We run the aerial unit of a city fire service, and many of our fires are above ladder reach. We need a firefighting multirotor drone that our own crews fly, service and repair.

1. Quantity: 100 a year.
2. Payload is 15 kg. Take-off mass is at most 45 kg, batteries included.
3. It carries 3 kg of dry powder under 12 bar of nitrogen and discharges it on command within 10 s, ahead of the rotors.
4. It carries our certified cartridge launch tube, which may not be altered: 67 mm across, about 1,010 mm long, 4.1 kg. Crews set its elevation by hand between 6 and 9 degrees. The cartridge must clear the aircraft.
5. It hovers for 12 minutes at full load with a fifth of the charge left.
6. If any one rotor drive fails at full load, it must still land under control.
7. Ready to fly, it fits inside a circle of 2.7 m.
8. For transport it passes a 900 mm door: at most 850 x 850 mm and 1,000 mm high, with launch tube and powder outlet taken off. Making it ready needs no tools.
9. A steadied camera turns 120 degrees to each side, and looks from 45 degrees up to straight down.
10. It survives a hard landing of 5 g at full mass.
11. Rain and powder must not reach batteries or electronics.
12. Crews replace a damaged propeller, rotor drive or leg with hand tools and without soldering.
13. Build cost aim: 20,000 euros, without launch tube, sight and sensors.

## Design

**What the brief comes down to**

At 45 kg the rotors hold up 441 N. I want nearly twice that for gusts and climbing, so about 850 N. For structure I take 46 kg: a 5 g landing puts 46 x 9.81 x 5 / 4 = 564 N on each leg. Full thrust puts 845 / 4 = 211 N on each arm.

**Lifting it inside 2.7 m**

1. *Eight rotors in four coaxial pairs.* Four single rotors can't balance when one stops. Eight in a flat ring could be 747 mm across inside the circle, with 3.5 m² of disc against 2.5 m² here, so they would hover on less power. They also need eight arms, hinges and locks. I accept the extra power for half the folding parts.
2. *Rotors of 900 mm on a 1,500 mm wheelbase.* Neighbouring axes are 1,061 mm apart, which leaves 161 mm between discs. The folded blades reach back just to the arm hinges.
3. *Direct drive.* A rotor takes 2.6 N m at 2,530 rpm in loaded hover and 5.0 N m at 3,500 rpm. The bought motor kit gives 0.095 x 36 - 0.12 = 3.3 N m continuously and 5.1 N m at 55 A, so a reducer would only add wear. Of a motor's two 6901 bearings, one takes the 106 N of thrust, little beside its static rating of about 1.4 kN.
4. *45.6 V from two 44 Ah packs in series.* Hover draws 140 A; at half the voltage it would be 280 A. Each pack has its own fuse and a polarised plug.

**Blades that fold and can be replaced**

5. *Moulded PA6-GF30 over a milled 7075-T6 tang.* The year needs 1,600 blades, which carries two moulds; hand-laid carbon would work against the price aim. At top speed a blade pulls an estimated 2.2 kN. The whole pull passes the tang's first key hole, where (14 - 6) x 3.5 = 28 mm² sees 79 MPa. The plastic keys through the tang see 19 MPa in shear; nylon creeps and tires, so blades need an overspeed and an endurance run before release.
6. Each blade turns on a bolted bush, and a wave spring holds it where it is put. Four M3 screws release a whole propeller.

**Getting through the door**

7. *Arms fold flat, like a pinwheel, on upright hinges.* With level hinges, thrust would try to turn the hinge and its latch would hold the arm alone. About an upright axis thrust has no moment. One ball lock pin holds each arm both open and folded.
8. Full thrust bends the joint with 211 x 0.403 = 85 N m. The upper faces press together and the pins hold the lower tongues, 34 mm away: 2.5 kN. If the 6 mm hinge pin takes it all, it bends to about 720 MPa, so it is hardened 420 steel. The bought lock pin may see as much, where soft 304 stainless yields near 210 MPa, so it is of 17-4 PH steel hardened to yield near 1,170. This joint is to be load-tested, in repeated cycles too, as these sums leave out fatigue. Stub and sleeve are milled 7075-T6, hollow so that the wires can loop round the hinge pin.
9. *Arm tubes are carbon, 40 x 2 mm.* At the sleeve's end they bear 211 x 296 / 2,161 = 29 MPa. Stiffness sets their size.

**A body that spreads the arm loads**

10. Floor and deck are 3 mm plates, 46 mm apart. At a stub's screws the couple is 211 x 530 / 49 = 2.3 kN; on four M4 in 3 mm that is 48 MPa of bearing. G10 glass-epoxy, with about 240 MPa of edgewise compressive strength, bears this. Carbon plate would save about 0.3 kg. The price aim speaks for G10, but the excess weight may yet force the change.
11. The walls are lengths of one ribbed 6063-T6 extrusion.
12. The canopy is vacuum-formed PC-ABS: at 100 a year a one-sided tool is enough. That asks for 3 degrees of draft and large radii. It sits on a foam gasket squeezed from 6 to 4 mm, and two latches release it.

**Powder and launch tube side by side**

13. Tank and launch tube hang on opposite sides. The full powder module gives 7.4 x 78 = 577 kg mm; tube and sight give about 4.7 x 100 = 470, which leaves the balance about 2 mm off centre. Emptying the tank moves the balance by only about 5 mm.
14. The tank is two spun S355 halves, 270 mm across with a 2 mm wall. The membrane stress in its crowns at 12 bar is 1.2 x 270 / (2 x 2) = 81 MPa; the knuckle reaches an estimated 190.
15. A carbon lance carries the nozzle 1,035 mm ahead of centre; the rotors reach 980. The nozzle is no wider than the lance, so the lance slides out through its clamps. The hose's elbow keeps the valve's full 10 mm bore and goes on with a ratcheted hand wheel over an O-ring, rated for 16 bar; a hexagon nut would need a spanner.
16. The launch tube pivots at its front cradle, and the rear hangers have holes for 6, 7.5 and 9 degrees. All four pivots are thumb screws, as one socket screw at the rear would already call for a key. At 9 degrees a body as wide as the tube passes about 20 mm under the lower rotor disc.

**Landing gear**

17. Four 30 x 2 mm carbon legs splay by 20 degrees. Landing bends them with 564 x 0.506 x sin 20 = 98 N m, or 85 MPa on 1,155 mm³. A pin hole may triple that, still under half of the tube's 600 MPa. The rack's two bars tie the left legs to the right ones and keep most of this bending out of the floor.
18. Each leg is in two lengths. One thumb screw a side releases a skid with its lower legs.

**Camera**

19. Three bought servo motors carry the camera under four rubber dampers. The axes ask an estimated 0.003 N m against 0.05 rated. The arms between them are sintered nylon, with a channel or holes for the leads.

**Making**

- Routed G10: floor, deck, tray, shelf, sight rail, damper plates.
- Milled and anodised aluminium: stubs, sleeves, pods, hubs, tangs, leg sockets, skid tees, rack, brackets.
- Turned: motor bases and bells (then milled), shafts, pins, bushes, leg couplers, tank fittings.
- Sintered PA12: guides, keepers, gimbal arms, camera shell. Lamp lenses are printed in resin.
- Moulded: blades and rubber feet.
- Bought: carbon tubes cut to length, motor kits, batteries, valve, hose, sensors, latches, lock pins.

**Assembly and service**

1. Screw sockets, tank mount, stubs, posts and walls to the floor; add mast and legs.
2. Fit power, payload and flight boards.
3. Build each arm on the bench with its wires, pod and motors, then pin it to its stub.
4. Hang tank, rack, sight, launch tube, lance, hose and sensor head.
5. Close the deck; fit batteries and canopy, and the propellers last.

A motor comes off with its speed controller at a power plug and a signal plug in the pod. An upper leg is bonded to its socket and changes with it, after the deck is opened.

**Check against the brief**

- Quantity: the processes suit 100 a year.
- Payload and take-off mass: missed together on present estimates. Pieces, wires and powder add up to about 46.2 kg with 13.4 kg of payload aboard (4.4 for the empty tank module, 3 of powder, 6 for launch tube and sensors), so 15 kg would make it 47.8. Thrust is then still 845 / 469 = 1.80 times the weight. So 2.8 kg must come off: packs of 36 Ah would save about 10.8 x 8 / 44 = 2.0, and the other 0.8 must be found in plates and milled parts, which may cost more. Weigh the first aircraft.
- Powder: outlet ahead of the rotors, met. Discharge in an estimated 7 s, to be tested. The tank's estimated 190 MPa is under S355's yield of 355, but thinning in spinning and the welds are not counted: work them out, then proof-test it under pressure.
- Launch tube: the three angles are met, and thumb screws set them by hand. The 20 mm of clearance is to be tested with flexing blades.
- Hover: 44 x 0.8 / 140 h = 15 minutes at 45 kg. At 47.8 kg the current grows by 1.06^1.5, which leaves 13.8, and 36 Ah packs at 45 kg give 36 x 0.8 / 140 h = 12.3. That is too near 12 to call met: before such packs are ordered, the current of a rotor pair must be measured at hover thrust.
- One drive lost: balance asks about 469 / 6 = 78 N a rotor at 47.8 kg, against 106 at peak but about 70 continuous. At best that allows a prompt landing, not a long flight: it takes about 40 A a motor against 36 continuous, and how long the windings stand this must be measured. Control is to be tested.
- Circle: 2.4 m, met.
- Transport: 732 x 700 x 857 mm with the mast up, met. Arms and blades open by hand, and launch tube, lance and hose go on with thumb screws and a hand wheel, so "no tools" is met too.
- Camera: 150 degrees to each side, 60 up, 110 down, met.
- Landing: the leg tubes hold by calculation, at 47.8 kg too, with 88 x 3 = 264 MPa against 600. Sockets, floor and the mounts of tank and batteries are still to be worked out at 5 g; a drop is to be tested.
- Rain and powder: not met yet. Gasket, grommets and sealant are in place, but the stubs' 34 mm wire bores lead open from the hinges into the body, the grommets in floor and mast wall stand open round thin cables, and the canopy's four 3 mm breathers have no membrane. Outside, the JST plugs of sight, lidar and gimbal are not sealed. Bores and grommets need plugging round their wires, the breathers need membranes and the plugs sealed covers; the whole is then to be tested.
- Repair: met, though an upper leg takes longest.
- Cost: not costed, so the aim is unproven until a priced parts list is drawn up, before release. G10 plates, moulded blades, the common wall extrusion and the formed canopy serve it.

Two weak spots remain. The whole arm's first mode is an estimated 26 Hz, below the hover speed of 42 turns a second, and hinge play is left out; tap-test it, and bar the rotors from steady running near the speed found, by this estimate 26 x 60 = 1,560 rpm. The blade's thick neck fills through thin plastic over the tang, so the first mouldings must be cut open to look for voids.

The model below still has the excess weight and the openings to rain and powder. I hold back its release until both are put right.

design.py (build123d, millimetres) builds the pieces and their assembly, and ends with product, the parts list, where each made piece names the folder of its shop programs. Its other words: bodies: what moves as one, the first standing still; joins: how the copies of a body hold; joints: a tree, each at 0 in the pose drawn; stops: copies that meet at the end of a range; order: each copy with the way it comes from, and how far; show: about six seconds of the product at work; yearly: how many are made in a year; spec: the ratings, loads, sizes and flows of such a product; drives: what moves each axis; tools: tool points with their payload; balances: it walks, flies, swims or balances; harnesses: wires and cables with their ends, holds and runs, cut to length. Part 1 of 4:

FILE: design.py
"""Fire-fighting multirotor: eight rotors in four coaxial pairs on folding arms, drawn folded. The nose is toward -y."""
import functools
import math

from build123d import *


SUB = Mode.SUBTRACT
UP, DOWN = (0, 0, 1), (0, 0, -1)
PITCH = {2: 0.4, 3: 0.5, 4: 0.7, 5: 0.8, 6: 1.0}  # metric coarse threads
CLEAR = {2: 2.4, 3: 3.4, 4: 4.5, 5: 5.5, 6: 6.6}
BOND, GRIP = 0.1, 0.05  # play of a bonded seat, and of a clamp before it is drawn shut; the tubes are ground to +0/-0.1 outside
BORE_BOND = 0.35  # play of a spigot that is bonded into a tube's raw bore
GRIND = 0.1  # stock a side on ground seats
LEAD_IN, EDGE_BREAK = 0.4, 0.3
ARM_PIN, LEG_PIN = (4, 4), (3, 5)  # diameter and length of the spring pins that place and clock the tubes in their fittings
SLIT, SLIT_SAW = 1.2, 50  # clamp slits and the saw that leaves their round ends


def four(x, y):
    return [(x, y), (-x, y), (-x, -y), (x, -y)]


def polar(r, angle):
    return (r * math.cos(math.radians(angle)), r * math.sin(math.radians(angle)))


# Centre body
ARM_Z = 587
BODY_HALF, BODY_CORNER, BODY_H, PLATE = 190, 230, 46, 3
FLOOR_TOP, DECK_Z = ARM_Z - BODY_H / 2, ARM_Z + BODY_H / 2
FLOOR_Z, DECK_TOP = FLOOR_TOP - PLATE, DECK_Z + PLATE
DECK_HALF, DECK_CORNER = 197, 233
WALL_LEN, WALL_WEB, WALL_RIB, WALL_FLANGE, WALL_FLANGE_T = 250, 2, 1, 10, 4
WALL_RIBS = (-12, -4, 4, 12)
WALL_SCREWS, WALL_SCREW_IN = (-66, -22, 22, 66), 6.2
HATCH = (256, 150)
POSTS, POST_D = four(135, 45) + four(62, 116), 7
TRAY, THIN_PLATE = (288, 250), 2
PACK, PACK_X, PACK_PAD = (118, 210, 102), 60, 2
PACK_Z = DECK_TOP + THIN_PLATE + PACK_PAD
PACK_POLE_X, PACK_POLE_Z, PLUG, PLUG_NOSE, PLUG_GRIP = 9, 56, (36, 18), 14, 16  # one polarised plug a pack
PACK_STOP, PACK_STOP_LEN = (20, 15, 2), 150  # padded angles that hold the packs fore and aft
STRAP_Y, STRAP_W, STRAP_T = 55, 25, 1.5
LEAD_HOLES, LEAD_HOLE_D = [(-30, 156), (30, 156)], 18
FLOOR_HOLES = [(80, -166), (-98, 142)]  # payload leads
VALVE_SOCKET, VALVE_SOCKET_SIZE, VALVE_SOCKET_EAR = (53, 100), (16, 9), 12.5  # XT60E

# Boards
VOLTS, MOTOR_AMPS, PHASE_AMPS, PAYLOAD_AMPS = 45.6, 17.4, 28, 0.8  # in loaded hover
BOARD_T, BOARD_LIFT = 1.6, 6
BOARD_Z = FLOOR_TOP + BOARD_LIFT
POWER_HALF, POWER_HOLES, POWER_STUDS = 76, [(34, 0), (0, 34), (-34, 0), (0, -34)], [(-18, 60), (18, 60)]
PILOT_HALF, PILOT_LIFT = 46, 15
PILOT_Z = BOARD_Z + BOARD_T + PILOT_LIFT
HUB_AT, HUB_SIZE, HUB_HOLES = (0, -142), (104, 62), four(47, 26)
RADIO_AT, RADIO, RADIO_HOLES = (-140, 0), (56, 66, 22), four(22, 27)
STUD_HOLE, STUD_COLLAR, LUG_T = 6.4, 5, 1.5  # each battery lug lies between its terminal's collar and a lock nut
TIE_MOUNT = (16, 20, 6)
TIE_MOUNTS = [(*polar(145, angle), angle) for angle in (-45, 45, 135, 225)] + [(-94, -45, 90), (-94, 45, 90), (150, -62, 180), (94, 0, 90)]
ESC_R, ESC_NOTCH, ESC_PAD = 41, 18, 0.5
ESC_HOLES = [polar(36, a) for a in (30, 150, 270)]

# Canopy
GASKET_T, GASKET_W, GASKET_SQUEEZE = 6, 9, 2  # EPDM sponge
CANOPY_Z = DECK_TOP + GASKET_T - GASKET_SQUEEZE
CANOPY_HALF, CANOPY_CORNER, CANOPY_H, CANOPY_WALL = 192, 229, 132, 2
CANOPY_SHOULDER, CANOPY_DRAFT, CANOPY_ARCH, CANOPY_BLEND = 63, 3, 340, 22
CANOPY_PANELS = [(123, 49, 1.8), (117, 33, 3.6)]  # half width, height, how far proud; raised, not sunk
CORNER_PANEL, BREATHERS, BREATHER_D = (28, 47, 1.8), [(-10, 12), (10, 12)], 3
LATCH_W, LATCH_Y, LATCH_PIVOT, LATCH_HOOK, LATCH_TOP, LATCH_ARCH, LATCH_SCREW_X = 35, 202, 17, 32, 41, 36, 11
KEEPER_Z, KEEPER_SCREWS, INSERT_D = 16.1, [(-9, 0), (9, 0)], 4
KEEPER_LEDGE = 11.6  # the hook bears 0.8 outside its pivot, so a pull on the canopy draws it shut
KEEPER_PLATE, KEEPER_PLATE_SCREWS = (51, 21, 4), four(22, 7.5)
GUIDE_X, GUIDE_SCREW_Y, GUIDE_PAIR = 178, 10, 90

# Arm hinge; x runs out along the open arm from the faces that meet
WHEELBASE, HINGE_R, HINGE_OFF, FOLD = 1500, 347, 19, 135
ARM_LEN = WHEELBASE / 2 - HINGE_R
HINGE = (0, -HINGE_OFF)
ROOT, ROOT_IN, KNUCKLE_R, KNUCKLE_ROOM = 44, 36, 7, 7.9
TONGUE_Z, TONGUE_T, TONGUE_W = 11.5, 5, 16
LOCK_X, LOCK_LIFT, PIN_D, BUSH_D, BUSH_FLANGE = 11, 49, 6, 8, 0.85
STUB_BEAM, STUB_BORE, STUB_HEAD, STUB_TAPER, STUB_BLOCK, STUB_MOUTH = (42, 38, 12), 34, 28, 14, 18, 12
STUB_SCREWS = [(220 - HINGE_R, y) for y in (-33, -22, 22, 33)]
AERIAL_X, AERIAL_DROP, AERIAL_BOSS = -70, 20, 12
SLEEVE_LEN, SLEEVE_SQUARE, SLEEVE_CONE, SLEEVE_POCKET, LUG_SLOT = 107, 38, 56, 30, 7
FOLD_LOCK = tuple((Pos(*HINGE) * Rot(0, 0, -FOLD) * Pos(LOCK_X, HINGE_OFF)).position)[:2]  # where the lock pin of a folded arm passes the stub's lugs
SLEEVE_PIN_X, POD_PIN_X = 83, -68  # the pod's pin is underneath
ARM_D, ARM_WALL, ARM_TUBE_X, ARM_TUBE_LEN = 40, 2, 50, 300
BUNG_T, ARM_BUNDLE = 6, 12

# Pod and motor; a motor's z runs out from the pod's face
POD_D, POD_H, POD_WALL, POD_PILOT_D, POD_NECK = 100, 48, 2.5, 84, 114
POD_RIB, POD_RIB_H, POD_SLIT_END = 29, 14, (-86, 42)
POD_CLAMP_SCREWS, POD_CLAMP_SEAT, POD_CLAMP_HEAD = [(x, y) for x in (-85.5, -96.5, -107.5) for y in (-25, 25)], 4, 6
POD_NOTCHES, POD_NOTCH_W, POD_NOTCH_Y = (-80, -91, -102), 2.2, 22.5  # they part the clamp's ears
BASE_SCREW_R = 46.5
BASE_SCREWS = [polar(BASE_SCREW_R, 45 + 90 * k) for k in range(4)]
LENS_Z, LENS_H, LENS_PIPE = 14.5, 13, 8
BASE_PILOT, BASE_FLOOR, FIN_TOP, FIN_IN, FIN_OUT, VENTS, VENT_W, SCREW_VENT_W = 2, 2, 11, 39, 45, 32, 4.4, 6.4
TOWER_R, STATOR_SEAT_R, TOWER_TOP, TOWER_BORE = 19, 17, 38, 21
PHASE_HOLE, PHASE_HOLE_D, PHASE_BUNDLE = (0, 31), 13, 9.6
BEARING_BORE, BEARING_D, BEARING_W, BEARING_RACE = 12, 24, 6, 15.8  # 6901
BEARING_Z = (3, TOWER_TOP - BEARING_W)
STATOR_D, STATOR_H, STATOR_Z, STATOR_TEETH, POLES = 78, 22, 16, 36, 42
COIL_W, MAGNET_GAP = 4.4, 1.5
BELL_D, BELL_BORE, BELL_Z, BELL_RIM, BELL_TOP = 87, 84, 12, 44, 50
BELL_VENTS, BELL_VENT_D = [polar(32, 36 * k) for k in range(10)], 11
SHAFT_HEAD_D, CLIP_Z, CLIP_GROOVE_D, CLIP_GROOVE_W = 16, 1.5, 11.5, 1.1  # DIN 471 groove
SHAFT_BORE, SHAFT_BORE_DEPTH = 7, 44

PIVOT_R, HUB_W, HUB_SEAT, HUB_BLOCK, HUB_FLANGE_D, HUB_FLANGE_T, STRIP_T = 40, 20, 9, 52, 40, 2.5, 3
HUB_SCREWS, HUB_POCKET = [polar(16, a) for a in (60, 120, 240, 300)], 13
# A blade turns on a bush that its bolt clamps between hub and strip; a wave spring presses it onto a nylon washer with 80 N
# It pulls 2.2 kN at 3,500 rpm, through a tang that is moulded into its root: 35 MPa in the tang's eye, and 19 in the plastic of its two keys and of the neck.
# That pull holds the blade flat against its lift, so the neck is hardly bent.
TANG_EYE_D, TANG_T, TANG_W, TANG_KEYS, TANG_KEY_D, TANG_BLEND = 16, 3.5, (14, 11), (20, 29), 6, 2
BLADE_EYE_D, BLADE_ROOT_T, BLADE_WASHER, BLADE_SPRING_GAP, BLADE_TOE, BLADE_LAG = 24, 8, 1.6, 0.7, 3.5, 109
BLADE_BUSH_D, BOLT_HOLE, BOLT_HEAD_ROOM, BOLT_SINK = 8, 5.2, 9, 5.2
HUB_H = HUB_SEAT + BLADE_WASHER + BLADE_ROOT_T + BLADE_SPRING_GAP
BLADE_Z = POD_H / 2 + BELL_TOP + HUB_SEAT + BLADE_WASHER + BLADE_ROOT_T / 2
# distance from the pivot, leading edge, trailing edge, blade angle, thickness, land at the edges
BLADE = [(8, 8.8, -8.8, 0, 7.7, 6.9), (20, 9, -9.5, 0.5, 7.4, 5.9), (35, 10, -11, 3, 6.4, 4.4), (52, 13, -16, 13, 5.5, 2.4),
         (70, 17, -25, 20, 5.3, 1.2), (90, 21, -34, 22, 5.2, 0.9), (112, 24, -39, 21, 5.1, 0.9), (138, 24, -39, 18, 5, 0.9),
         (170, 23, -37, 14.5, 4.7, 0.9), (205, 22, -34, 11, 4.3, 0.9), (240, 20.5, -31, 8.5, 3.9, 0.9), (275, 19, -28, 7.2, 3.4, 0.9),
         (310, 16.5, -24, 6.5, 3.1, 0.9), (342, 14.5, -20, 6, 2.8, 0.9), (368, 12.5, -17, 5.6, 2.5, 0.9), (387, 11, -14, 5.3, 2.2, 0.9),
         (401, 8.5, -10.5, 5.2, 1.9, 0.9), (410, 4, -4.5, 5, 1.4, 0.9)]
BLADE_CAMBER = 0.03

# Landing gear; distances along a leg count from the skid's axis
SKID_X, SKID_Z, SKID_D, SKID_LEN, LEG_Y, SPLAY = 345, 21, 25, 598, 102, 20
LEG_D, TUBE_WALL, FITTING_D = 30, 2, 36
LEG_FOOT, LEG_SEAM, SEAM_H, SOCKET_MOUTH, LEG_TOP = 16, 306, 2, 506, 560
UPPER_LEG_LEN, LOWER_LEG_LEN, LEG_BORE = LEG_TOP - LEG_SEAM - SEAM_H, LEG_SEAM - LEG_FOOT, LEG_D - 2 * TUBE_WALL
COUPLER_DOWN, COUPLER_UP, COUPLER_BORE, LEG_LOCK = 45, 40, 18, 280
TEE_PEG, COUPLER_PIN, SOCKET_PIN = 27, 339, 520
TEE_H, TEE_END_R, TEE_EAR, TEE_SLIT_END = 52, 15.5, (-21.5, 47), (-38, 32)
SOCKET_FLANGE, SOCKET_X, SOCKET_SCREWS = (62, 52, 11), 153, four(20, 19)
FOOT_D, FOOT_END_D, FOOT_CAP_LEN, FOOT_SLEEVE_LEN, FOOT_SLEEVE_Y, FOOT_RIBS, FOOT_END = 42, 36, 62, 46, 146, 16, 4

# Rack
RACK_Y, RACK_Z, RACK_W, RACK_T = 146, 431, 12, 5
COLLAR_AT, COLLAR_H, COLLAR_SCREW = 447, 20, 5
LAUNCH_X, LAUNCH_Z, LAUNCH_TILT, LAUNCH_D = -100, 335.5, 9, 67
LAUNCH_SETTINGS = (LAUNCH_TILT, 7.5, 6)
LAUNCH_SOCKET_Y = 70  # for its data lead
CRADLE_W, CRADLE_T, CRADLE_BAND, CRADLE_PIVOT, CRADLE_SCREW_X, CRADLE_EAR, CRADLE_GAP = 100, 16, 3.5, 19, 42, 10, 0.5
HANGER_T, REAR_HANGER_LEN = 8, 166
HANGER_X = [LAUNCH_X + s * (CRADLE_W + HANGER_T) / 2 for s in (-1, 1)]
SIGHT_Z, SIGHT_POST_H, SIGHT_FEET = 521, 50, (-95, 5)
SIGHT_POST_X = [LAUNCH_X - 14, LAUNCH_X + 14]

# Powder system
TANK_X, TANK_Z, TANK_R, TANK_HALF, TANK_WALL, TANK_CROWN, TANK_KNUCKLE, TANK_HOLE, TANK_PAD = 78, 382, 135, 101, 2, 270, 47, 52, 60
TANK_STEM_D, TANK_STEM_H, STEM_GROOVE_W, STEM_GROOVE_D = 18, 64, 5.5, 13
TANK_BOLT_Y, TANK_BOLT_Z, TANK_SLIT = 9.3, (528, 539), 7  # two pinch bolts clamp the stem and pass through its grooves
TANK_MOUNT, TANK_BLOCK, TANK_SCREWS, TANK_FLUTE = (62, 78, 10), (30, 44, 42), four(24, 31), (16, 4, 1.5)
NECK_D, NECK_H, NECK_THREAD = 42, 10, (30, 1.5)  # M30 x 1.5
PIPE_THREAD, POWDER_BORE = (20.955, 1.814), 10  # G1/2
UNION_AF, UNION_H = 38, 15
SEAL_BORE, SEAL_WEB, SEAL_D, SEAL_T, SEAL_LIP = 21.54, 24.07, 28.58, 2.49, 0.37  # bonded seal G1/2
UNION_Z = TANK_Z - TANK_HALF - NECK_H
VALVE_Z, VALVE_SIZE = 230, 43
HOSE_Z, HOSE_D, HOSE_BORE, NOZZLE_BORE = 154, 18, 13, 7  # the nozzle passes 3 kg of powder in about 7 s
LANCE_AT, LANCE_OFF, LANCE_D, LANCE_WALL, LANCE_FRONT, LANCE_REAR = 322, 31, 22, 1.5, -1015, 200
LANCE_CLAMP_H, LANCE_EAR, LANCE_EAR_W, LANCE_SCREWS = 28, -23, 12, (-7, 7)
HOSE_WAY = [(42, 144, 159), (8, 259, 164), (-63, 315, 180), (-124, 329, 206), (-170, 322, 259), (-199, 277, 302)]  # no bend under a radius of 90

# Lidar and gimbal
GIMBAL_X, GIMBAL_Y, CAMERA_X, PITCH_Y, CAMERA_Z = 80, -232, 86, -248, 308
LIDAR, LIDAR_Y = (77, 72, 40), -224
SHELF_Z, SHELF_SCREW_X = RACK_Z - PLATE, (-28, 0, 28)
GIMBAL_BOX, GIMBAL_SCREWS = (52, 56, 13), four(19, 21)
DAMPERS, DAMPER_H, DAMPER_NECK = four(52, 41), 14, 7
UPPER_PLATE_Z = SHELF_Z - GIMBAL_BOX[2] - THIN_PLATE
LOWER_PLATE_Z = UPPER_PLATE_Z - DAMPER_H - THIN_PLATE
SERVO_D, SERVO_CASE, SERVO_LEN, CUP_D, SERVO_LEAD_HOLE = 24, 12, 20, 28, 9
SERVO_SCREWS = [polar(7.5, a) for a in (45, 225)]
ROLL_Y, YOKE_T, YOKE_H = -166, 5, 12
CAMERA_W, CAMERA_FRONT, CAMERA_REAR, CAMERA_BOSS, BEZEL_T = 56, -38, 47, 6, 4
CAMERA_BLOCK_LEN, CAMERA_PAD, CAMERA_PAD_ROOM = 82, (24, 36, 2), 1.4  # a foam pad behind the block presses it against the bezel
CAMERA_POCKET = CAMERA_BLOCK_LEN + CAMERA_PAD_ROOM
BEZEL_SCREWS = four(23, 23)
PITCH_X = CAMERA_X - CAMERA_W / 2 - CAMERA_BOSS - SERVO_LEN
STRAP_X = CAMERA_X + CAMERA_W / 2 + 0.5

# Mast
MAST_PIVOT, MAST_OFF, MAST_D, MAST_WALL, MAST_LEN = (221, -45, ARM_Z), 9, 6, 1, 250
MAST_FOOT_R, MAST_FOOT_T, MAST_CHEEK, MAST_STOP_R = 10, 12, 7, 7
MAST_SCREW_Y, MAST_LEAD_Y, MAST_LEAD_HOLE = (-24, -14), -68, 12


# ---------------------------------------------------------------- features that many pieces share

def rod(d, start, way, length, mode=Mode.ADD):
    add(Solid.make_cylinder(d / 2, length, Plane(start, z_dir=way)), mode=mode)


def hole(d, start, way, depth):
    rod(d, start, way, depth, SUB)


def seat(d, start, way, depth):
    """A bore with a lead-in chamfer."""
    hole(d, start, way, depth)
    add(Solid.make_cone(d / 2 + LEAD_IN, d / 2, LEAD_IN, Plane(start, z_dir=way)), mode=SUB)


def tapped(d, start, way, depth):
    """A blind thread, drilled three pitches deeper."""
    hole(d, start, way, depth)
    hole(d - PITCH[d], start, way, depth + 3 * PITCH[d])


def block(x, y, z, mode=Mode.ADD):
    """A box between two values of each coordinate."""
    x, y, z = sorted(x), sorted(y), sorted(z)
    add(Solid.make_box(x[1] - x[0], y[1] - y[0], z[1] - z[0], Plane((x[0], y[0], z[0]))), mode=mode)


def outline(points, mode=Mode.ADD):
    turn = sum(a[0] * b[1] - a[1] * b[0] for a, b in zip(points, points[1:] + points[:1]))
    Polygon(*(points if turn > 0 else points[::-1]), align=None, mode=mode)


def turned(profile, on=Plane.XY, mode=Mode.ADD):
    """A profile of (radius, height) revolved about the normal of a plane."""
    with BuildSketch(Plane(on.origin, on.x_dir, -on.y_dir)) as half:
        outline(profile)
    revolve(half.sketch, Axis(on.origin, on.z_dir), mode=mode)


def octagon(half, corner):
    """A square with cut corners; both sizes count from the middle."""
    short = corner * math.sqrt(2) - half
    return [(half, -short), (half, short), (short, half), (-short, half), (-half, short), (-half, -short), (-short, -half), (short, -half)]


def radius(vertex):
    return math.hypot(vertex.X, vertex.Y)


def lathe_piece(profile, *grooves):
    """A groove is its lower side, its width and its diameter."""
    with BuildPart() as piece:
        turned(profile)
        for z, width, d in grooves:
            turned([(d / 2, z), (d, z), (d, z + width), (d / 2, z + width)], mode=SUB)
    return piece.part


def ring(outside, bore, length):
    with BuildPart() as piece:
        with BuildSketch():
            Circle(outside / 2)
            Circle(bore / 2, mode=SUB)
        extrude(amount=length)
    return piece.part


def cross_drilled(tube, holes):
    """A hole passes one wall, and is its diameter, its height and the side that it lies on."""
    with BuildPart() as piece:
        add(tube)
        for d, z, side in holes:
            hole(d, (0, 0, z), side, ARM_D)
    return piece.part


def punch(d, points):
    with Locations(*points):
        Circle(d / 2, mode=SUB)


# ---------------------------------------------------------------- where the sub-assemblies stand

def point(place, x=0, y=0, z=0):
    return [round(v, 4) for v in (place * Pos(x, y, z)).position]


def way(place, x=0, y=0, z=0):
    return [round(v, 6) for v in (place * Pos(x, y, z)).position - place.position]


FLIP = Rot(180, 0, 0)
TO_X, TO_MINUS_X, TO_Y, TO_MINUS_Y = Rot(0, 90, 0), Rot(0, -90, 0), Rot(-90, 0, 0), Rot(90, 0, 0)  # where z then points
SIDES = [Rot(0, 0, 90 * k) for k in range(4)]  # front, right, rear, left
STUBS = [side * Rot(0, 0, -45) * Pos(HINGE_R, 0, ARM_Z) for side in SIDES]
ARMS = [stub * Pos(*HINGE) * Rot(0, 0, -FOLD) * Pos(0, HINGE_OFF) for stub in STUBS]
PODS = [arm * Pos(ARM_LEN, 0, 0) for arm in ARMS]
MOTORS = [pod * turn * Pos(0, 0, POD_H / 2) for pod in PODS for turn in (Rot(), FLIP)]
SENSE = [-1, 1, 1, -1, -1, 1, 1, -1]  # of each rotor, from above; 1 is anticlockwise
BLADES = [pod * Pos(0, s * PIVOT_R, z) * Rot(0, 0, 180 + s * BLADE_TOE) for pod in PODS for z in (BLADE_Z, -BLADE_Z) for s in (1, -1)]
LEG_SIDES = [(1, -1), (1, 1), (-1, -1), (-1, 1)]
LEGS = [Pos(sx * SKID_X, sy * LEG_Y, SKID_Z) * Rot(0, -sx * SPLAY, 0) for sx, sy in LEG_SIDES]
SOCKETS = [Pos(sx * SOCKET_X, sy * LEG_Y, FLOOR_Z) * Rot(0, 0, 90 - 90 * sx) for sx, sy in LEG_SIDES]
LAUNCHER = Pos(LAUNCH_X, 0, LAUNCH_Z) * Rot(-LAUNCH_TILT, 0, 0)
TILT_COS, TILT_SIN = polar(1, LAUNCH_TILT)
CRADLES = [LAUNCHER * Pos(0, (y - CRADLE_PIVOT * TILT_SIN) / TILT_COS, 0) for y in (-RACK_Y, RACK_Y)]
HANGER_DROP = [RACK_Z - point(cradle, z=CRADLE_PIVOT)[2] for cradle in CRADLES]
LANCE_X, _, LANCE_Z = point(LEGS[2], LANCE_OFF, 0, LANCE_AT)
GUIDES = [side * Pos(GUIDE_X, 0, DECK_TOP) for side in SIDES[::2]]
GUIDES += [side * Pos(GUIDE_X + CANOPY_PANELS[1][2] - CANOPY_PANELS[0][2], y, DECK_TOP) for side in SIDES[1::2] for y in (-GUIDE_PAIR, GUIDE_PAIR)]
GUIDE_SCREWS = [tuple(point(guide, -4, y)[:2]) for guide in GUIDES for y in (-GUIDE_SCREW_Y, GUIDE_SCREW_Y)]
LEG_PINS = [(COUPLER_PIN, LEG_D / 2), (COLLAR_AT, FITTING_D / 2), (SOCKET_PIN, -FITTING_D / 2)]  # along the leg, and outward from its axis
FRAME_M4 = [tuple(point(stub, *p)[:2]) for stub in STUBS for p in STUB_SCREWS]
FRAME_M3 = [tuple(point(side, x, WALL_SCREW_IN - BODY_HALF)[:2]) for side in SIDES for x in WALL_SCREWS]
SOCKET_M4 = [tuple(point(socket, *p)[:2]) for socket in SOCKETS for p in SOCKET_SCREWS] + [(TANK_X + x, y) for x, y in TANK_SCREWS]
HUB_POSTS = [(HUB_AT[0] + x, HUB_AT[1] + y) for x, y in HUB_HOLES]
VALVE_SOCKET_SCREWS = [(VALVE_SOCKET[0] + s * VALVE_SOCKET_EAR, VALVE_SOCKET[1]) for s in (-1, 1)]
RADIO_SCREWS = [(RADIO_AT[0] + x, RADIO_AT[1] + y) for x, y in RADIO_HOLES]


# ---------------------------------------------------------------- centre body

def make_floor():
    with BuildPart() as floor:
        with BuildSketch():
            outline(octagon(BODY_HALF, BODY_CORNER))
            punch(CLEAR[4], FRAME_M4 + SOCKET_M4)
            punch(CLEAR[3], FRAME_M3 + POSTS + POWER_HOLES + HUB_POSTS + RADIO_SCREWS + VALVE_SOCKET_SCREWS)
            punch(LEAD_HOLE_D, FLOOR_HOLES)
            with Locations(VALVE_SOCKET):
                RectangleRounded(*(size + 2 * BOND for size in VALVE_SOCKET_SIZE), 2.4, mode=SUB)
        extrude(amount=PLATE)
    return floor.part


def make_deck():
    with BuildPart() as deck:
        with BuildSketch() as plan:
            outline(octagon(DECK_HALF, DECK_CORNER))
            RectangleRounded(LATCH_W + 3, 2 * LATCH_Y + 12, 3)  # tabs for the latches
            fillet([v for v in plan.vertices() if abs(v.X) < LATCH_W and abs(abs(v.Y) - DECK_HALF) < 0.1], 4)
            RectangleRounded(*HATCH, 6, mode=SUB)
            punch(CLEAR[4], FRAME_M4)
            punch(CLEAR[3], FRAME_M3 + POSTS + four(LATCH_SCREW_X, LATCH_Y) + GUIDE_SCREWS)
            punch(LEAD_HOLE_D, LEAD_HOLES)
        extrude(amount=PLATE)
    return deck.part


def wall_section():
    """The ribbed channel as (y, z); y = 0 is its outside."""
    top, back = BODY_H / 2, WALL_RIB + WALL_WEB
    lip = top - WALL_FLANGE_T
    ribs = [p for z in WALL_RIBS for p in ((WALL_RIB, z - 2), (0, z - 1), (0, z + 1), (WALL_RIB, z + 2))]
    upper = [(WALL_RIB, lip - 1), (0, lip), (0, top), (WALL_FLANGE, top), (WALL_FLANGE, lip), (back, lip)]
    return ribs + upper + [(y, -z) for y, z in upper[::-1]]


def make_wall():
    with BuildPart() as wall:
        with BuildSketch(Plane.YZ):
            outline(wall_section())
        extrude(amount=WALL_LEN / 2, both=True)
        for x in WALL_SCREWS:
            hole(3, (x, WALL_SCREW_IN, BODY_H / 2), DOWN, BODY_H)
    return wall.part


def make_mast_wall():
    with BuildPart() as wall:
        add(make_wall())
        for x in MAST_SCREW_Y:
            hole(CLEAR[3], (x, 0, 0), (0, 1, 0), WALL_FLANGE)
        hole(MAST_LEAD_HOLE, (MAST_LEAD_Y, 0, 0), (0, 1, 0), WALL_FLANGE)
    return wall.part


def post(length):
    with BuildPart() as piece:
        rod(POST_D, (0, 0, 0), UP, length)
        chamfer(piece.edges().filter_by(GeomType.CIRCLE), LEAD_IN)
        tapped(3, (0, 0, 0), UP, 9)
        tapped(3, (0, 0, length), DOWN, 9)
    return piece.part


def make_deck_post():
    return post(BODY_H)


def make_battery_tray():
    with BuildPart() as tray:
        with BuildSketch():
            RectangleRounded(*TRAY, 24)
            punch(CLEAR[3], POSTS)
            with Locations(*four(PACK_X + (PACK[0] + STRAP_T) / 2 + 1.75, STRAP_Y)):
                SlotOverall(STRAP_W + 7, 5, rotation=90, mode=SUB)
            with GridLocations(2 * PACK_X, 0, 2, 1):
                RectangleRounded(80, 60, 10, mode=SUB)
        extrude(amount=THIN_PLATE)
    return tray.part


def make_battery_mat():
    with BuildPart() as mat:
        with BuildSketch():
            RectangleRounded(PACK[0] - 4, PACK[1] - 4, 8)
            RectangleRounded(80, 160, 10, mode=SUB)
        extrude(amount=PACK_PAD)
    return mat.part


def plug_section(grow=0):
    """Square at the plus pole and round at the minus pole, so that it fits one way only."""
    with BuildSketch(Plane.XZ.offset(-PACK[1] / 2)) as section:
        with Locations((0, PACK_POLE_Z)):
            Rectangle(PLUG[0] + 2 * grow, PLUG[1] + 2 * grow)
        fillet(section.vertices().group_by(Axis.X)[-1], 8 + grow)
    return section.sketch


def make_battery():
    with BuildPart() as pack:
        Box(*PACK, align=(Align.CENTER, Align.CENTER, Align.MIN))
        fillet(pack.edges().filter_by(Axis.Y), 5)
        extrude(plug_section(), amount=PLUG_NOSE, mode=SUB)
    return pack.part


def make_battery_plug():
    with BuildPart() as plug:
        extrude(plug_section(), amount=PLUG_NOSE - 0.5)
        extrude(plug_section(1), amount=-PLUG_GRIP)
    return plug.part


STOP_SCREWS = [(x, y - PACK[1] / 2 - PACK_PAD) for x, y in POSTS[4:6]]


def make_battery_stop():
    width, height, wall = PACK_STOP
    with BuildPart() as stop:
        with BuildSketch(Plane.YZ):
            outline([(0, 0), (width, 0), (width, wall), (wall, wall), (wall, height), (0, height)])
        extrude(amount=PACK_STOP_LEN / 2, both=True)
        for x, y in STOP_SCREWS:
            hole(CLEAR[3], (x, y, 0), UP, wall)
    return stop.part


def make_stop_pad():
    with BuildPart() as pad:
        with BuildSketch():
            RectangleRounded(PACK_STOP_LEN + 4, PACK_STOP[1], 2)
        extrude(amount=PACK_PAD)
    return pad.part


def make_battery_strap():
    width, height = 2 * PACK_X + PACK[0], PACK[2] + PACK_PAD + THIN_PLATE
    with BuildPart() as strap:
        for grow, mode in ((STRAP_T, Mode.ADD), (0, SUB)):
            with BuildSketch(Plane.XZ) as loop:
                with Locations((0, height / 2)):
                    Rectangle(width + 2 * grow, height + 2 * grow)
                fillet(loop.vertices().group_by(Axis.Y)[-1], 5 + grow)
            extrude(amount=STRAP_W / 2, both=True, mode=mode)
    return strap.part


def make_grommet(d):
    neck = d / 2
    return lathe_piece([(neck - 2, -1.5), (neck, -1.5), (neck + 0.9, 0), (neck, 0), (neck, PLATE), (neck + 2, PLATE), (neck + 2, PLATE + 1.5), (neck - 2, PLATE + 1.5)])


def make_valve_socket():
    with BuildPart() as socket:
        with BuildSketch(Plane.XY.offset(-8)):
            RectangleRounded(*VALVE_SOCKET_SIZE, 2.3)
        extrude(amount=8 + PLATE)
        with BuildSketch(Plane.XY.offset(PLATE)):
            RectangleRounded(34, 15.8, 3)
            punch(3.2, [(-VALVE_SOCKET_EAR, 0), (VALVE_SOCKET_EAR, 0)])
        extrude(amount=3)
    return socket.part


def make_power_stud():
    """Its spigot is soldered through the board, and its collar onto the pad."""
    spigot = STUD_HOLE / 2 - 0.05
    return lathe_piece([(0, -3), (spigot, -3), (spigot, 0), (6, 0), (6, STUD_COLLAR), (3, STUD_COLLAR), (3, STUD_COLLAR + 9.5), (2.5, STUD_COLLAR + 10), (0, STUD_COLLAR + 10)])


def make_radio():
    with BuildPart() as radio:
        with BuildSketch():
            RectangleRounded(*RADIO[:2], 4)
        extrude(amount=RADIO[2])
        with Locations((0, 0, RADIO[2])), GridLocations(6, 0, 7, 1):
            Box(3, RADIO[1] - 12, 6, mode=SUB)
        for x, y in RADIO_HOLES:
            hole(3, (x, y, 0), UP, 7)
    return radio.part


def board(corners, holes):
    with BuildPart() as piece:
        with BuildSketch():
            outline(corners)
            for d, points in holes.items():
                punch(d, points)
        extrude(amount=BOARD_T)
    return piece.part


def make_power_board():
    return board(octagon(POWER_HALF, POWER_HALF), {3.2: POWER_HOLES, STUD_HOLE: POWER_STUDS})


def make_flight_board():
    return board(octagon(PILOT_HALF, PILOT_HALF), {3.2: POWER_HOLES})


def make_payload_board():
    return board(four(HUB_SIZE[0] / 2, HUB_SIZE[1] / 2), {3.2: HUB_HOLES})


def esc_plate(thickness):
    with BuildPart() as piece:
        with BuildSketch():
            Circle(ESC_R)
            with Locations((0, PHASE_HOLE[1] + ESC_NOTCH / 2)):
                SlotCenterToCenter(ESC_NOTCH, ESC_NOTCH, rotation=90, mode=SUB)
            punch(3.2, ESC_HOLES)
        extrude(amount=thickness)
    return piece.part


def make_speed_controller():
    return esc_plate(BOARD_T)


def make_thermal_pad():
    return esc_plate(ESC_PAD)


def make_tie_mount():
    with BuildPart() as mount:
        Box(*TIE_MOUNT[:2], 2, align=(Align.CENTER, Align.CENTER, Align.MIN))
        block((-5, 5), (-4, 4), (0, TIE_MOUNT[2]))
        block((-2.5, 2.5), (-4, 4), (2, 4.2), SUB)
    return mount.part


def make_board_spacer():
    """Tapped below, with a stud above."""
    with BuildPart() as spacer:
        with BuildSketch():
            RegularPolygon(2.75, 6, major_radius=False)
        extrude(amount=BOARD_LIFT)
        rod(3, (0, 0, BOARD_LIFT), UP, 6)
        hole(3, (0, 0, 0), UP, 4.5)
    return spacer.part


def make_board_damper():
    with BuildPart() as damper:
        turned([(0, 0), (4, 0), (4, 4), (3.2, PILOT_LIFT / 2), (4, PILOT_LIFT - 4), (4, PILOT_LIFT), (0, PILOT_LIFT)])
        hole(3, (0, 0, 0), UP, 5.5)
        hole(3, (0, 0, PILOT_LIFT), DOWN, 5.5)
    return damper.part


# ---------------------------------------------------------------- canopy

LEAN = math.tan(math.radians(CANOPY_DRAFT))


def canopy_form(inset, skirt=0):
    """The canopy as a solid, smaller all round by inset, and carried on below its rim by skirt."""
    def level(z, less):
        with BuildSketch(Plane.XY.offset(z)) as plan:
            outline(octagon(CANOPY_HALF - less, CANOPY_CORNER - less))
        return plan.sketch

    def panel(side, half, height, proud):
        face = Plane(side * Rot(90 - CANOPY_DRAFT, 0, 0)).offset(proud - inset)
        with BuildSketch(face) as plan:
            with Locations((0, height - 50)):
                RectangleRounded(2 * half, 100, 10)
        return plan.sketch

    shoulder = CANOPY_SHOULDER - 0.45 * inset
    with BuildPart() as form:
        waist = inset + shoulder * LEAN
        loft([level(-30, inset - 30 * LEAN), level(shoulder, waist), level(shoulder + 80, waist + 80)], ruled=True)
        with BuildSketch(Plane.YZ):
            with Locations((0, CANOPY_H - CANOPY_ARCH)):
                Circle(CANOPY_ARCH - inset)
        extrude(amount=2 * CANOPY_HALF, both=True, mode=Mode.INTERSECT)
        fillet([e for e in form.edges() if e.center().Z > -29], CANOPY_BLEND - inset)
        for k, turn in enumerate(SIDES):  # two steps front and rear, one on the flanks and corners
            steps = [(turn * Pos(0, -CANOPY_HALF, 0), *step) for step in CANOPY_PANELS[:2 - k % 2]]
            for side, half, height, proud in [*steps, (turn * Rot(0, 0, 45) * Pos(0, -CANOPY_CORNER, 0), *CORNER_PANEL)]:
                loft([panel(side, half, height + 2, proud - 2.6), panel(side, half - 6, height - 6, proud)], ruled=True)
                extrude(panel(side, half, height + 2, proud - 2.6), amount=-4)
        split(bisect_by=Plane.XY.offset(-skirt))
    return form.part


CANOPY_FACES = [side * Pos(0, -CANOPY_HALF, 0) * Rot(90 - CANOPY_DRAFT, 0, 0) for side in SIDES]
KEEPERS = [face * Pos(0, KEEPER_Z, CANOPY_PANELS[1][2]) for face in CANOPY_FACES[::2]]
CANOPY_HOLES = [(d, keeper * Pos(*at)) for d, points in ((CLEAR[3], KEEPER_SCREWS), (CLEAR[2], KEEPER_PLATE_SCREWS)) for keeper in KEEPERS for at in points]
CANOPY_HOLES += [(BREATHER_D, face * Pos(*at, CANOPY_PANELS[0][2])) for face in CANOPY_FACES[1::2] for at in BREATHERS]


def make_canopy():
    with BuildPart() as canopy:
        add(canopy_form(0))
        add(canopy_form(CANOPY_WALL, 1), mode=SUB)
        for d, place in CANOPY_HOLES:
            hole(d, point(place, z=1), way(place, z=-1), 5)
    return canopy.part


def make_gasket():
    with BuildPart() as gasket:
        with BuildSketch():
            outline(octagon(DECK_HALF - 0.5, DECK_CORNER - 0.5))
            outline(octagon(DECK_HALF - 0.5 - GASKET_W, DECK_CORNER + 0.5 - GASKET_W), SUB)
        extrude(amount=GASKET_T)
    return gasket.part


def make_keeper():
    """The ledge that a latch hooks over; z points out of the canopy."""
    with BuildPart() as keeper:
        with BuildSketch(Plane.YZ):
            outline([(-5, 0), (9, 0), (11.75 - LEAN, 1), (11.75 - KEEPER_LEDGE * LEAN, KEEPER_LEDGE), (8, KEEPER_LEDGE), (-3, 6.5), (-5, 3.5)])
        extrude(amount=LATCH_W / 2 - 4, both=True)
        for x, y in KEEPER_SCREWS:
            hole(INSERT_D, (x, y, 0), UP, 5)
    return keeper.part


def make_keeper_plate():
    """Spreads the keeper's load inside the canopy"""
    with BuildPart() as plate:
        with BuildSketch():
            RectangleRounded(*KEEPER_PLATE[:2], 3)
            punch(CLEAR[3], KEEPER_SCREWS)
            punch(1.7, KEEPER_PLATE_SCREWS)
        extrude(amount=KEEPER_PLATE[2])
    return plate.part


def make_latch_base():
    with BuildPart() as base:
        block((-LATCH_W / 2, LATCH_W / 2), (-5, 5.3), (0, LATCH_PIVOT - 2.5))
        chamfer(base.edges().group_by(Axis.Z)[-1].sort_by(Axis.Y)[-1], 3)  # leads the canopy's rim in
        for s in (-1, 1):
            block((s * LATCH_W / 2, s * (LATCH_W / 2 - 2)), (-5, 0), (0, LATCH_PIVOT + 2))
            hole(3, (s * LATCH_SCREW_X, 0, 0), UP, 7)
        rod(2, (-LATCH_W / 2, -3, LATCH_PIVOT), (1, 0, 0), LATCH_W)
    return base.part


def make_latch_hook():
    with BuildPart() as hook:
        with BuildSketch(Plane.YZ):
            outline([(-5, LATCH_PIVOT), (-1, LATCH_PIVOT), (-4.4, LATCH_HOOK - 5), (-4.4, LATCH_HOOK), (0, LATCH_HOOK), (0, LATCH_HOOK + 1),
                     (-4.4, LATCH_TOP), (-8.4, LATCH_TOP), (-8.4, LATCH_HOOK - 5)])
            with Locations((-3, LATCH_PIVOT)):
                Circle(2)
                Circle(1.05, mode=SUB)
        extrude(amount=LATCH_W / 2 - 2.1, both=True)
        rod(2 * LATCH_ARCH, (0, -10, LATCH_TOP - LATCH_ARCH - 0.5), (0, 1, 0), 20, Mode.INTERSECT)
        block((-12, 12), (-9, -7.4), (LATCH_HOOK - 4, LATCH_HOOK + 4), SUB)  # finger recess
    return hook.part


def make_canopy_guide():
    reach = CANOPY_HALF + CANOPY_PANELS[0][2] - CANOPY_WALL - GUIDE_X - 0.7
    with BuildPart() as guide:
        with BuildSketch(Plane.XZ):
            outline([(-8, 0), (1, 0), (1, GASKET_T + 1), (reach, GASKET_T + 1), (reach - 0.7, 19), (reach - 7, 31), (2, 31), (-8, 13)])
        extrude(amount=GUIDE_SCREW_Y + 5, both=True)
        for y in (-GUIDE_SCREW_Y, GUIDE_SCREW_Y):
            hole(2.3, (-4, y, 0), UP, 8)
    return guide.part


# ---------------------------------------------------------------- arm and its hinge

def make_hinge_stub():
    face = BODY_CORNER - HINGE_R
    into_stub = STUBS[0].inverse()
    end = [point(into_stub, x, -y)[:2] for x, y in ((octagon(BODY_HALF, BODY_CORNER)[2]), (WALL_LEN / 2 + BOND, BODY_HALF))]
    end.append((face - STUB_BLOCK, end[1][1] + end[1][0] - face + STUB_BLOCK))
    with BuildPart() as stub:
        with BuildSketch():  # corner block between floor and deck
            outline([(x, y) for x, y in end] + [(x, -y) for x, y in end[::-1]])
        extrude(amount=BODY_H / 2, both=True)
        with BuildSketch(Plane.YZ.offset(face)):
            RectangleRounded(*STUB_BEAM)
        extrude(amount=-face - STUB_HEAD - STUB_TAPER)
        fillet([e for e in stub.edges() if abs(e.center().X - face) < 0.01 and abs(e.center().Y) < 25 and abs(e.center().Z) < 20], 3.5)
        with BuildSketch(Plane.YZ.offset(-STUB_HEAD - STUB_TAPER)):
            RectangleRounded(*STUB_BEAM)
        with BuildSketch(Plane.YZ.offset(-STUB_HEAD)) as head:
            RectangleRounded(ROOT, ROOT, 3)
        loft(ruled=True)
        extrude(head.sketch, amount=STUB_HEAD)
        for s in (1, -1):
            hole(2 * KNUCKLE_ROOM, (*HINGE, s * (TONGUE_Z + TONGUE_T)), (0, 0, s), ROOT)
            with BuildSketch(Plane.XY.offset(s * TONGUE_Z)) as plan:  # knuckle and locking tongue
                Rectangle(STUB_HEAD, ROOT, align=(Align.MAX, Align.CENTER))
                SlotCenterToCenter(2 * LOCK_X, TONGUE_W)
                with Locations(HINGE):
                    Rectangle(2 * KNUCKLE_R, HINGE_OFF, align=(Align.CENTER, Align.MIN))
                SlotCenterPoint((Vector(HINGE) + Vector(FOLD_LOCK)) / 2, FOLD_LOCK, 2 * KNUCKLE_R)
                fillet([v for v in plan.vertices() if -KNUCKLE_R < v.X < 0 and abs(v.Y + ROOT / 2) < 0.01], 3.5)
            extrude(amount=s * TONGUE_T)
        rod(AERIAL_BOSS, (AERIAL_X, 0, -BODY_H / 2), UP, BODY_H / 2)
        hole(STUB_BORE, (face - STUB_BLOCK, 0, 0), (1, 0, 0), STUB_BLOCK - face - 10)
        with BuildSketch(Plane.YZ):  # mouth for the wires
            RectangleRounded(ROOT_IN, 2 * TONGUE_Z, 3.5)
        extrude(amount=-STUB_MOUTH, mode=SUB)
        block((-KNUCKLE_R - 2, 0), (-ROOT, 0), (-TONGUE_Z, TONGUE_Z), SUB)
        hole(BUSH_D, (*HINGE, ROOT / 2), DOWN, ROOT)
        for x, y in ((LOCK_X, 0), FOLD_LOCK):
            seat(PIN_D, (x, y, TONGUE_Z + TONGUE_T), DOWN, ROOT)
        hole(6, (AERIAL_X, 0, -BODY_H / 2), UP, BODY_H / 2)  # M6 for an aerial; a drain on the front stubs
        for x, y in STUB_SCREWS:
            for s in (1, -1):
                tapped(4, (x, y, s * BODY_H / 2), (0, 0, -s), 11)
    return stub.part


def make_root_sleeve():
    half = ROOT / 2
    with BuildPart() as sleeve:
        turned([(0, 0), (32, 0), (32, SLEEVE_SQUARE), (half - 0.2, SLEEVE_CONE), (half - 0.2, SLEEVE_LEN), (0, SLEEVE_LEN)], Plane.YZ)
        block((0, SLEEVE_LEN), (-half, half), (-half, half), Mode.INTERSECT)
        block((0, 6), (0, half + 6), (-half, half))  # stop ridge
        rod(2 * KNUCKLE_R, (*HINGE, -half), UP, ROOT)  # knuckles
        with BuildSketch(Plane.YZ):
            RectangleRounded(ROOT_IN, ROOT_IN, 4.5)
        extrude(amount=SLEEVE_POCKET, mode=SUB)
        block((-KNUCKLE_R, KNUCKLE_R + 3), (-ROOT, 0), (-ROOT_IN / 2, ROOT_IN / 2), SUB)
        with BuildSketch(Plane.XZ.offset(half)):  # the stub's lugs enter here as the arm folds
            with Locations(*[(SLEEVE_POCKET - 10, s * (ROOT_IN - LUG_SLOT) / 2) for s in (1, -1)]):
                SlotCenterToCenter(20, LUG_SLOT)
        extrude(amount=-8.5, mode=SUB)
        hole(STUB_BORE, (0, 0, 0), (1, 0, 0), SLEEVE_LEN)
        seat(ARM_D + BOND, (SLEEVE_LEN, 0, 0), (-1, 0, 0), SLEEVE_LEN - ARM_TUBE_X)
        seat(PIN_D, (*HINGE, half), DOWN, ROOT)
        seat(PIN_D, (LOCK_X, 0, half), DOWN, half)
        seat(BUSH_D, (LOCK_X, 0, -half), UP, half)
        hole(ARM_PIN[0], (SLEEVE_PIN_X, 0, 0), (0, 1, 0), half)
    return sleeve.part


def make_wire_guide():
    """Sits in the sleeve's bore; its wall keeps the wires on the hinge's side of the lock pin"""
    side, floor, nose, wall = ROOT_IN / 2 - 0.2, SLEEVE_POCKET, LOCK_X - PIN_D / 2, -PIN_D / 2 - 0.5
    with BuildPart() as guide:
        with BuildSketch():
            outline([(nose, -side), (floor, -side), (floor, side), (floor - 3, side), (floor - 3, 6), (15.5, wall), (nose, wall)])
        extrude(amount=TONGUE_Z - 0.7, both=True)
        with BuildSketch():
            outline([(nose, -ROOT), (floor, -ROOT), (floor, 5), (16, wall - 1.2), (nose + 1.5, wall - 1.2), (nose, wall - 0.8)])
        extrude(amount=TONGUE_Z - 1.8, both=True, mode=SUB)
        r = STUB_BORE / 2 - 0.1
        turned([(r - 1.3, floor), (r, floor), (r, floor + 7.5), (r - LEAD_IN, floor + 8), (r - 1.3, floor + 8)], Plane.YZ)
    return guide.part


HINGE_BUSH = [(PIN_D / 2, BUSH_FLANGE), (6, BUSH_FLANGE), (6, 0), (BUSH_D / 2 + 0.015, 0), (BUSH_D / 2 + 0.015, 0.3 - TONGUE_T), (BUSH_D / 2 - 0.2, -TONGUE_T), (PIN_D / 2, -TONGUE_T)]
HINGE_PIN = [(0, 2), (4.5, 2), (5, 1.5), (5, 0), (PIN_D / 2 - 0.02, 0), (PIN_D / 2 - 0.02, 0.5 - ROOT), (2.5, 0.1 - ROOT), (2.5, -ROOT - 7.5), (2, -ROOT - 8), (0, -ROOT - 8)]
PIN_RELIEF = (-ROOT - 1.1, 1.2, 3.8)  # run-out of the M5 thread

# The lock pin's balls spring out under the step in this bush's bore.
LOCK_BUSH = [(PIN_D / 2, 4), (BUSH_D / 2 - 0.2, 4), (BUSH_D / 2 + 0.015, 3.7), (BUSH_D / 2 + 0.015, 0), (5.5, 0), (5.5, -8.5), (5, -9), (3.75, -9), (3.75, -0.8), (PIN_D / 2, -0.8)]


def make_hinge_bush():
    return lathe_piece(HINGE_BUSH)


def make_hinge_pin():
    return lathe_piece(HINGE_PIN, PIN_RELIEF)


def make_lock_bush():
    return lathe_piece(LOCK_BUSH)


def make_lock_pin():
    """Two fingers hook under its head while the thumb presses the button."""
    shank = PIN_D / 2 - 0.03
    return lathe_piece([(0, 12), (2, 12), (2, 11), (7, 11), (7.5, 10.5), (7.5, 9), (4, 7), (4, 2.5), (5.5, 1.5), (5.5, 0), (shank, 0), (shank, -51), (shank - 0.8, -52), (0, -52)])


ARM_TUBE_HOLES = [(ARM_PIN[0], SLEEVE_PIN_X - ARM_TUBE_X, (0, 1, 0)), (ARM_PIN[0], ARM_LEN + POD_PIN_X - ARM_TUBE_X, (1, 0, 0))]


def make_arm_tube():
    return cross_drilled(ring(ARM_D, ARM_D - 2 * ARM_WALL, ARM_TUBE_LEN), ARM_TUBE_HOLES)


def make_wire_bung():
    """Grips the wires in the tube's outer end."""
    return ring(ARM_D - 2 * ARM_WALL + 1.2, ARM_BUNDLE - 0.2, BUNG_T)


def make_pod():
    r = POD_D / 2
    with BuildPart() as pod:
        Cylinder(r, 2 * POD_H)
        rod(ROOT, (-POD_NECK, 0, 0), (1, 0, 0), POD_NECK)
        fillet([e for e in pod.edges() if e.geom_type not in (GeomType.LINE, GeomType.CIRCLE)], 8)
        Box(3 * POD_NECK, POD_NECK, POD_H, mode=Mode.INTERSECT)
        with BuildSketch() as ribs:
            Circle(r)
            Rectangle(POD_NECK, 2 * POD_RIB, align=(Align.MAX, Align.CENTER))
            fillet([v for v in ribs.vertices() if -r < v.X < 0], 10)
        extrude(amount=POD_RIB_H / 2, both=True)
        with BuildSketch() as room:  # four bosses carry and centre the motor bases
            Circle(r - POD_WALL)
            punch(12, BASE_SCREWS)
            fillet([v for v in room.vertices() if abs(v.Y) > 1 and abs(radius(v) - r + POD_WALL) < 0.01], 5.5)
            Circle(POD_PILOT_D / 2)
        extrude(amount=POD_H, both=True, mode=SUB)
        seat(ARM_D + GRIP, (-POD_NECK, 0, 0), (1, 0, 0), ARM_TUBE_X + ARM_TUBE_LEN - ARM_LEN + POD_NECK)
        hole(STUB_BORE, (-POD_NECK, 0, 0), (1, 0, 0), POD_NECK)
        hole(ARM_PIN[0], (POD_PIN_X, 0, 0), DOWN, POD_H)
        with BuildSketch():
            for s in (1, -1):
                with Locations((POD_SLIT_END[0] - SLIT_SAW / 2, s * POD_SLIT_END[1])):
                    SlotCenterToCenter(SLIT_SAW, SLIT_SAW)
        extrude(amount=SLIT / 2, both=True, mode=SUB)
        for x in POD_NOTCHES:
            for s in (1, -1):
                block((x - POD_NOTCH_W / 2, x + POD_NOTCH_W / 2), (s * POD_NOTCH_Y, s * r), (-POD_H, POD_H), SUB)
        for x, y in POD_CLAMP_SCREWS:
            hole(POD_CLAMP_HEAD, (x, y, POD_CLAMP_SEAT), UP, POD_H)
            hole(CLEAR[3], (x, y, 0), UP, POD_H)
            hole(3, (x, y, 0), DOWN, POD_H)
        for s in (1, -1):
            hole(LENS_PIPE, (r, 0, s * LENS_Z), (-1, 0, 0), 2 * POD_WALL)
            for x, y in BASE_SCREWS:
                tapped(3, (x, y, s * POD_H / 2), (0, 0, -s), 8)
    return pod.part


def make_lens():
    with BuildPart() as lens:
        with BuildSketch(Plane.YZ.offset(POD_D / 4)):
            outline([(-19, -LENS_H / 2), (19, -LENS_H / 2), (24, LENS_H / 2), (-24, LENS_H / 2)])
        extrude(amount=POD_D / 2)
        with Locations((13, 0)):
            Cylinder(42, LENS_H, mode=Mode.INTERSECT)
        Cylinder(POD_D / 2 + 0.05, LENS_H, mode=SUB)
        rod(LENS_PIPE - 0.2, (POD_D / 2 + 1, 0, 0), (-1, 0, 0), 9)  # light pipe
    return lens.part


def make_pod_plate():
    """The six-sided plate with a raised rim on each flank of a pod."""
    r = POD_D / 2 + 0.05
    with BuildPart() as plate:
        with BuildSketch(Plane.YZ) as badge:
            outline([(-34, 0), (-28, -17), (28, -17), (34, 0), (28, 17), (-28, 17)])
            fillet(badge.vertices(), 3)
        extrude(amount=POD_D)
        Cylinder(r + 1.6, POD_H, mode=Mode.INTERSECT)
        with BuildSketch(Plane.YZ):
            offset(badge.sketch_local, -1.6)
        field = extrude(amount=POD_D, mode=Mode.PRIVATE)
        add(field - Cylinder(r + 1, POD_H, mode=Mode.PRIVATE), mode=SUB)
        Cylinder(r, POD_H, mode=SUB)
    return plate.part


# ---------------------------------------------------------------- motor and propeller

BASE_OUTSIDE = [(STATOR_SEAT_R - 0.5, TOWER_TOP), (STATOR_SEAT_R - 0.02, TOWER_TOP - 0.5), (STATOR_SEAT_R - 0.02, STATOR_Z), (TOWER_R, STATOR_Z),
                (TOWER_R, FIN_TOP), (FIN_OUT, FIN_TOP), (POD_D / 2, BASE_FLOOR), (POD_D / 2, 0), (POD_PILOT_D / 2 - 0.04, 0),
                (POD_PILOT_D / 2 - 0.04, LEAD_IN - BASE_PILOT), (POD_PILOT_D / 2 - 0.44, -BASE_PILOT)]
SEAT_R = (BEARING_D - 0.01) / 2  # M7 for the outer rings
BASE_INSIDE = [(SEAT_R + LEAD_IN, -BASE_PILOT), (SEAT_R, LEAD_IN - BASE_PILOT), (SEAT_R, BEARING_Z[0] + BEARING_W), (TOWER_BORE / 2, BEARING_Z[0] + BEARING_W),
               (TOWER_BORE / 2, BEARING_Z[1]), (SEAT_R, BEARING_Z[1]), (SEAT_R, TOWER_TOP - LEAD_IN), (SEAT_R + LEAD_IN, TOWER_TOP)]
BELL_CAP = [(BEARING_BORE / 2, BELL_TOP - 0.5), (BEARING_BORE / 2 + 0.5, BELL_TOP), (22, BELL_TOP), (BELL_D / 2 - 1, BELL_RIM + 3), (BELL_D / 2, BELL_RIM + 2),
            (BELL_D / 2, BELL_RIM), (BELL_BORE / 2 + 0.03, BELL_RIM), (BELL_BORE / 2 + 0.03, BELL_RIM - 3.5), (BELL_BORE / 2 - 0.4, BELL_RIM - 4),
            (7.7, BELL_RIM - 4), (7.7, TOWER_TOP), (BEARING_BORE / 2, TOWER_TOP)]
FLUX_RING = [(BELL_BORE / 2, BELL_RIM), (BELL_D / 2 - 0.5, BELL_RIM), (BELL_D / 2, BELL_RIM - 0.5), (BELL_D / 2, BELL_Z + 3), (BELL_D / 2 + 0.2, BELL_Z + 2.8),
             (BELL_D / 2 + 0.2, BELL_Z), (BELL_BORE / 2, BELL_Z)]
SHAFT_R = BEARING_BORE / 2
MOTOR_SHAFT = [(0, BELL_TOP + 2), (SHAFT_HEAD_D / 2 - 0.03, BELL_TOP + 2), (SHAFT_HEAD_D / 2 - 0.03, BELL_TOP), (SHAFT_R + 0.02, BELL_TOP),
               (SHAFT_R + 0.02, TOWER_TOP + 0.5), (SHAFT_R + 0.003, TOWER_TOP), (SHAFT_R + 0.003, BEARING_Z[1]), (SHAFT_R - 0.01, BEARING_Z[1] - 0.5),
               (SHAFT_R - 0.01, -0.5), (SHAFT_R - 0.5, -1), (0, -1)]
# The shaft slides through both bearings and is tight only in the upper one. The spacer takes that press, past the balls, to the anvil under the
# lower inner ring; its collar keeps it near the middle of the tower until the shaft is in
SPACER_LEN, SPACER_R = BEARING_Z[1] - BEARING_Z[0] - BEARING_W, BEARING_RACE / 2 - 0.1
BEARING_SPACER = [(SHAFT_R + 0.25, SPACER_LEN), (SPACER_R, SPACER_LEN), (SPACER_R, 13), (TOWER_BORE / 2 - 0.5, 13), (TOWER_BORE / 2 - 0.5, 10), (SPACER_R, 10),
                  (SPACER_R, 0), (SHAFT_R + 0.25, 0)]


def make_motor_base():
    with BuildPart() as base:
        turned(BASE_OUTSIDE + BASE_INSIDE)
        with BuildSketch(Plane.XY.offset(BASE_FLOOR)):
            Circle(FIN_IN)
            Circle(TOWER_R, mode=SUB)
            with PolarLocations(FIN_OUT, VENTS):
                Rectangle(16, VENT_W)
            with PolarLocations(FIN_OUT, 4, 45):  # wider vents take the screw heads
                Rectangle(16, SCREW_VENT_W)
        extrude(amount=FIN_TOP, mode=SUB)
        for d, points in ((CLEAR[3], BASE_SCREWS), (3, [(-x, y) for x, y in ESC_HOLES]), (PHASE_HOLE_D, [PHASE_HOLE])):
            for x, y in points:
                hole(d, (x, y, BASE_FLOOR), DOWN, BASE_FLOOR + BASE_PILOT)
    return base.part


def make_bell_cap():
    with BuildPart() as cap:
        turned(BELL_CAP)
        with BuildSketch(Plane.XY.offset(BELL_RIM)):  # room for the coil heads
            Circle(BELL_BORE / 2 - 2)
            Circle(11, mode=SUB)
        extrude(amount=-5, mode=SUB)
        for x, y in HUB_SCREWS:
            hole(3, (x, y, BELL_TOP), DOWN, BELL_TOP - BELL_RIM)
        for x, y in BELL_VENTS:
            hole(BELL_VENT_D, (x, y, BELL_TOP), DOWN, BELL_TOP - BELL_RIM)
    return cap.part


def make_flux_ring():
    return lathe_piece(FLUX_RING)


def make_motor_shaft():
    with BuildPart() as shaft:
        add(lathe_piece(MOTOR_SHAFT, (CLIP_Z, CLIP_GROOVE_W, CLIP_GROOVE_D)))
        hole(SHAFT_BORE, (0, 0, MOTOR_SHAFT[-1][1]), UP, SHAFT_BORE_DEPTH)
    return shaft.part


def make_bearing_spacer():
    return lathe_piece(BEARING_SPACER)


def make_wire_bush():
    """A rubber grommet that grips the three motor leads; the gaps between them are filled with silicone."""
    r, bore, top = PHASE_HOLE_D / 2, PHASE_BUNDLE / 2 - 0.1, BASE_PILOT + BASE_FLOOR
    return lathe_piece([(bore, -1.5), (r, -1.5), (r + 0.9, 0), (r, 0), (r, top), (r + 1.3, top), (r + 1.3, top + 1.5), (bore, top + 1.5)])


def make_stator():
    r = STATOR_D / 2
    with BuildPart() as stator:
        with BuildSketch():
            Circle(r)
            Circle(r - 1.5, mode=SUB)
            with PolarLocations(r, STATOR_TEETH, 180 / STATOR_TEETH):
                Rectangle(5, 2, mode=SUB)
            Circle(r - 13)
            with PolarLocations(r - 7.5, STATOR_TEETH):
                Rectangle(13.5, 3)
            Circle(STATOR_SEAT_R, mode=SUB)
            with PolarLocations(TOWER_R + 2, 12):  # cooling ducts
                SlotOverall(9, 4, rotation=90, mode=SUB)
        extrude(amount=STATOR_H)
        with Locations((0, 0, STATOR_H / 2)), PolarLocations(r - 7, STATOR_TEETH):  # coils
            Box(9.6, COIL_W, STATOR_H + 6)
    return stator.part


def make_magnet_ring():
    with BuildPart() as magnets:
        with BuildSketch():
            Circle(BELL_BORE / 2 - 0.03)
            Circle(STATOR_D / 2 + 0.5, mode=SUB)
            with PolarLocations(STATOR_D / 2, POLES):
                Rectangle(4, MAGNET_GAP, mode=SUB)
        extrude(amount=STATOR_H)
    return magnets.part


def make_circlip():
    with BuildPart() as clip:
        with BuildSketch():
            Circle(7.9)
            with Locations((7.8, 0)):
                RectangleRounded(3.4, 8, 1)
            Circle(CLIP_GROOVE_D / 2, mode=SUB)
            Rectangle(12, 1.5, align=(Align.MIN, Align.CENTER), mode=SUB)
        extrude(amount=1)
    return clip.part
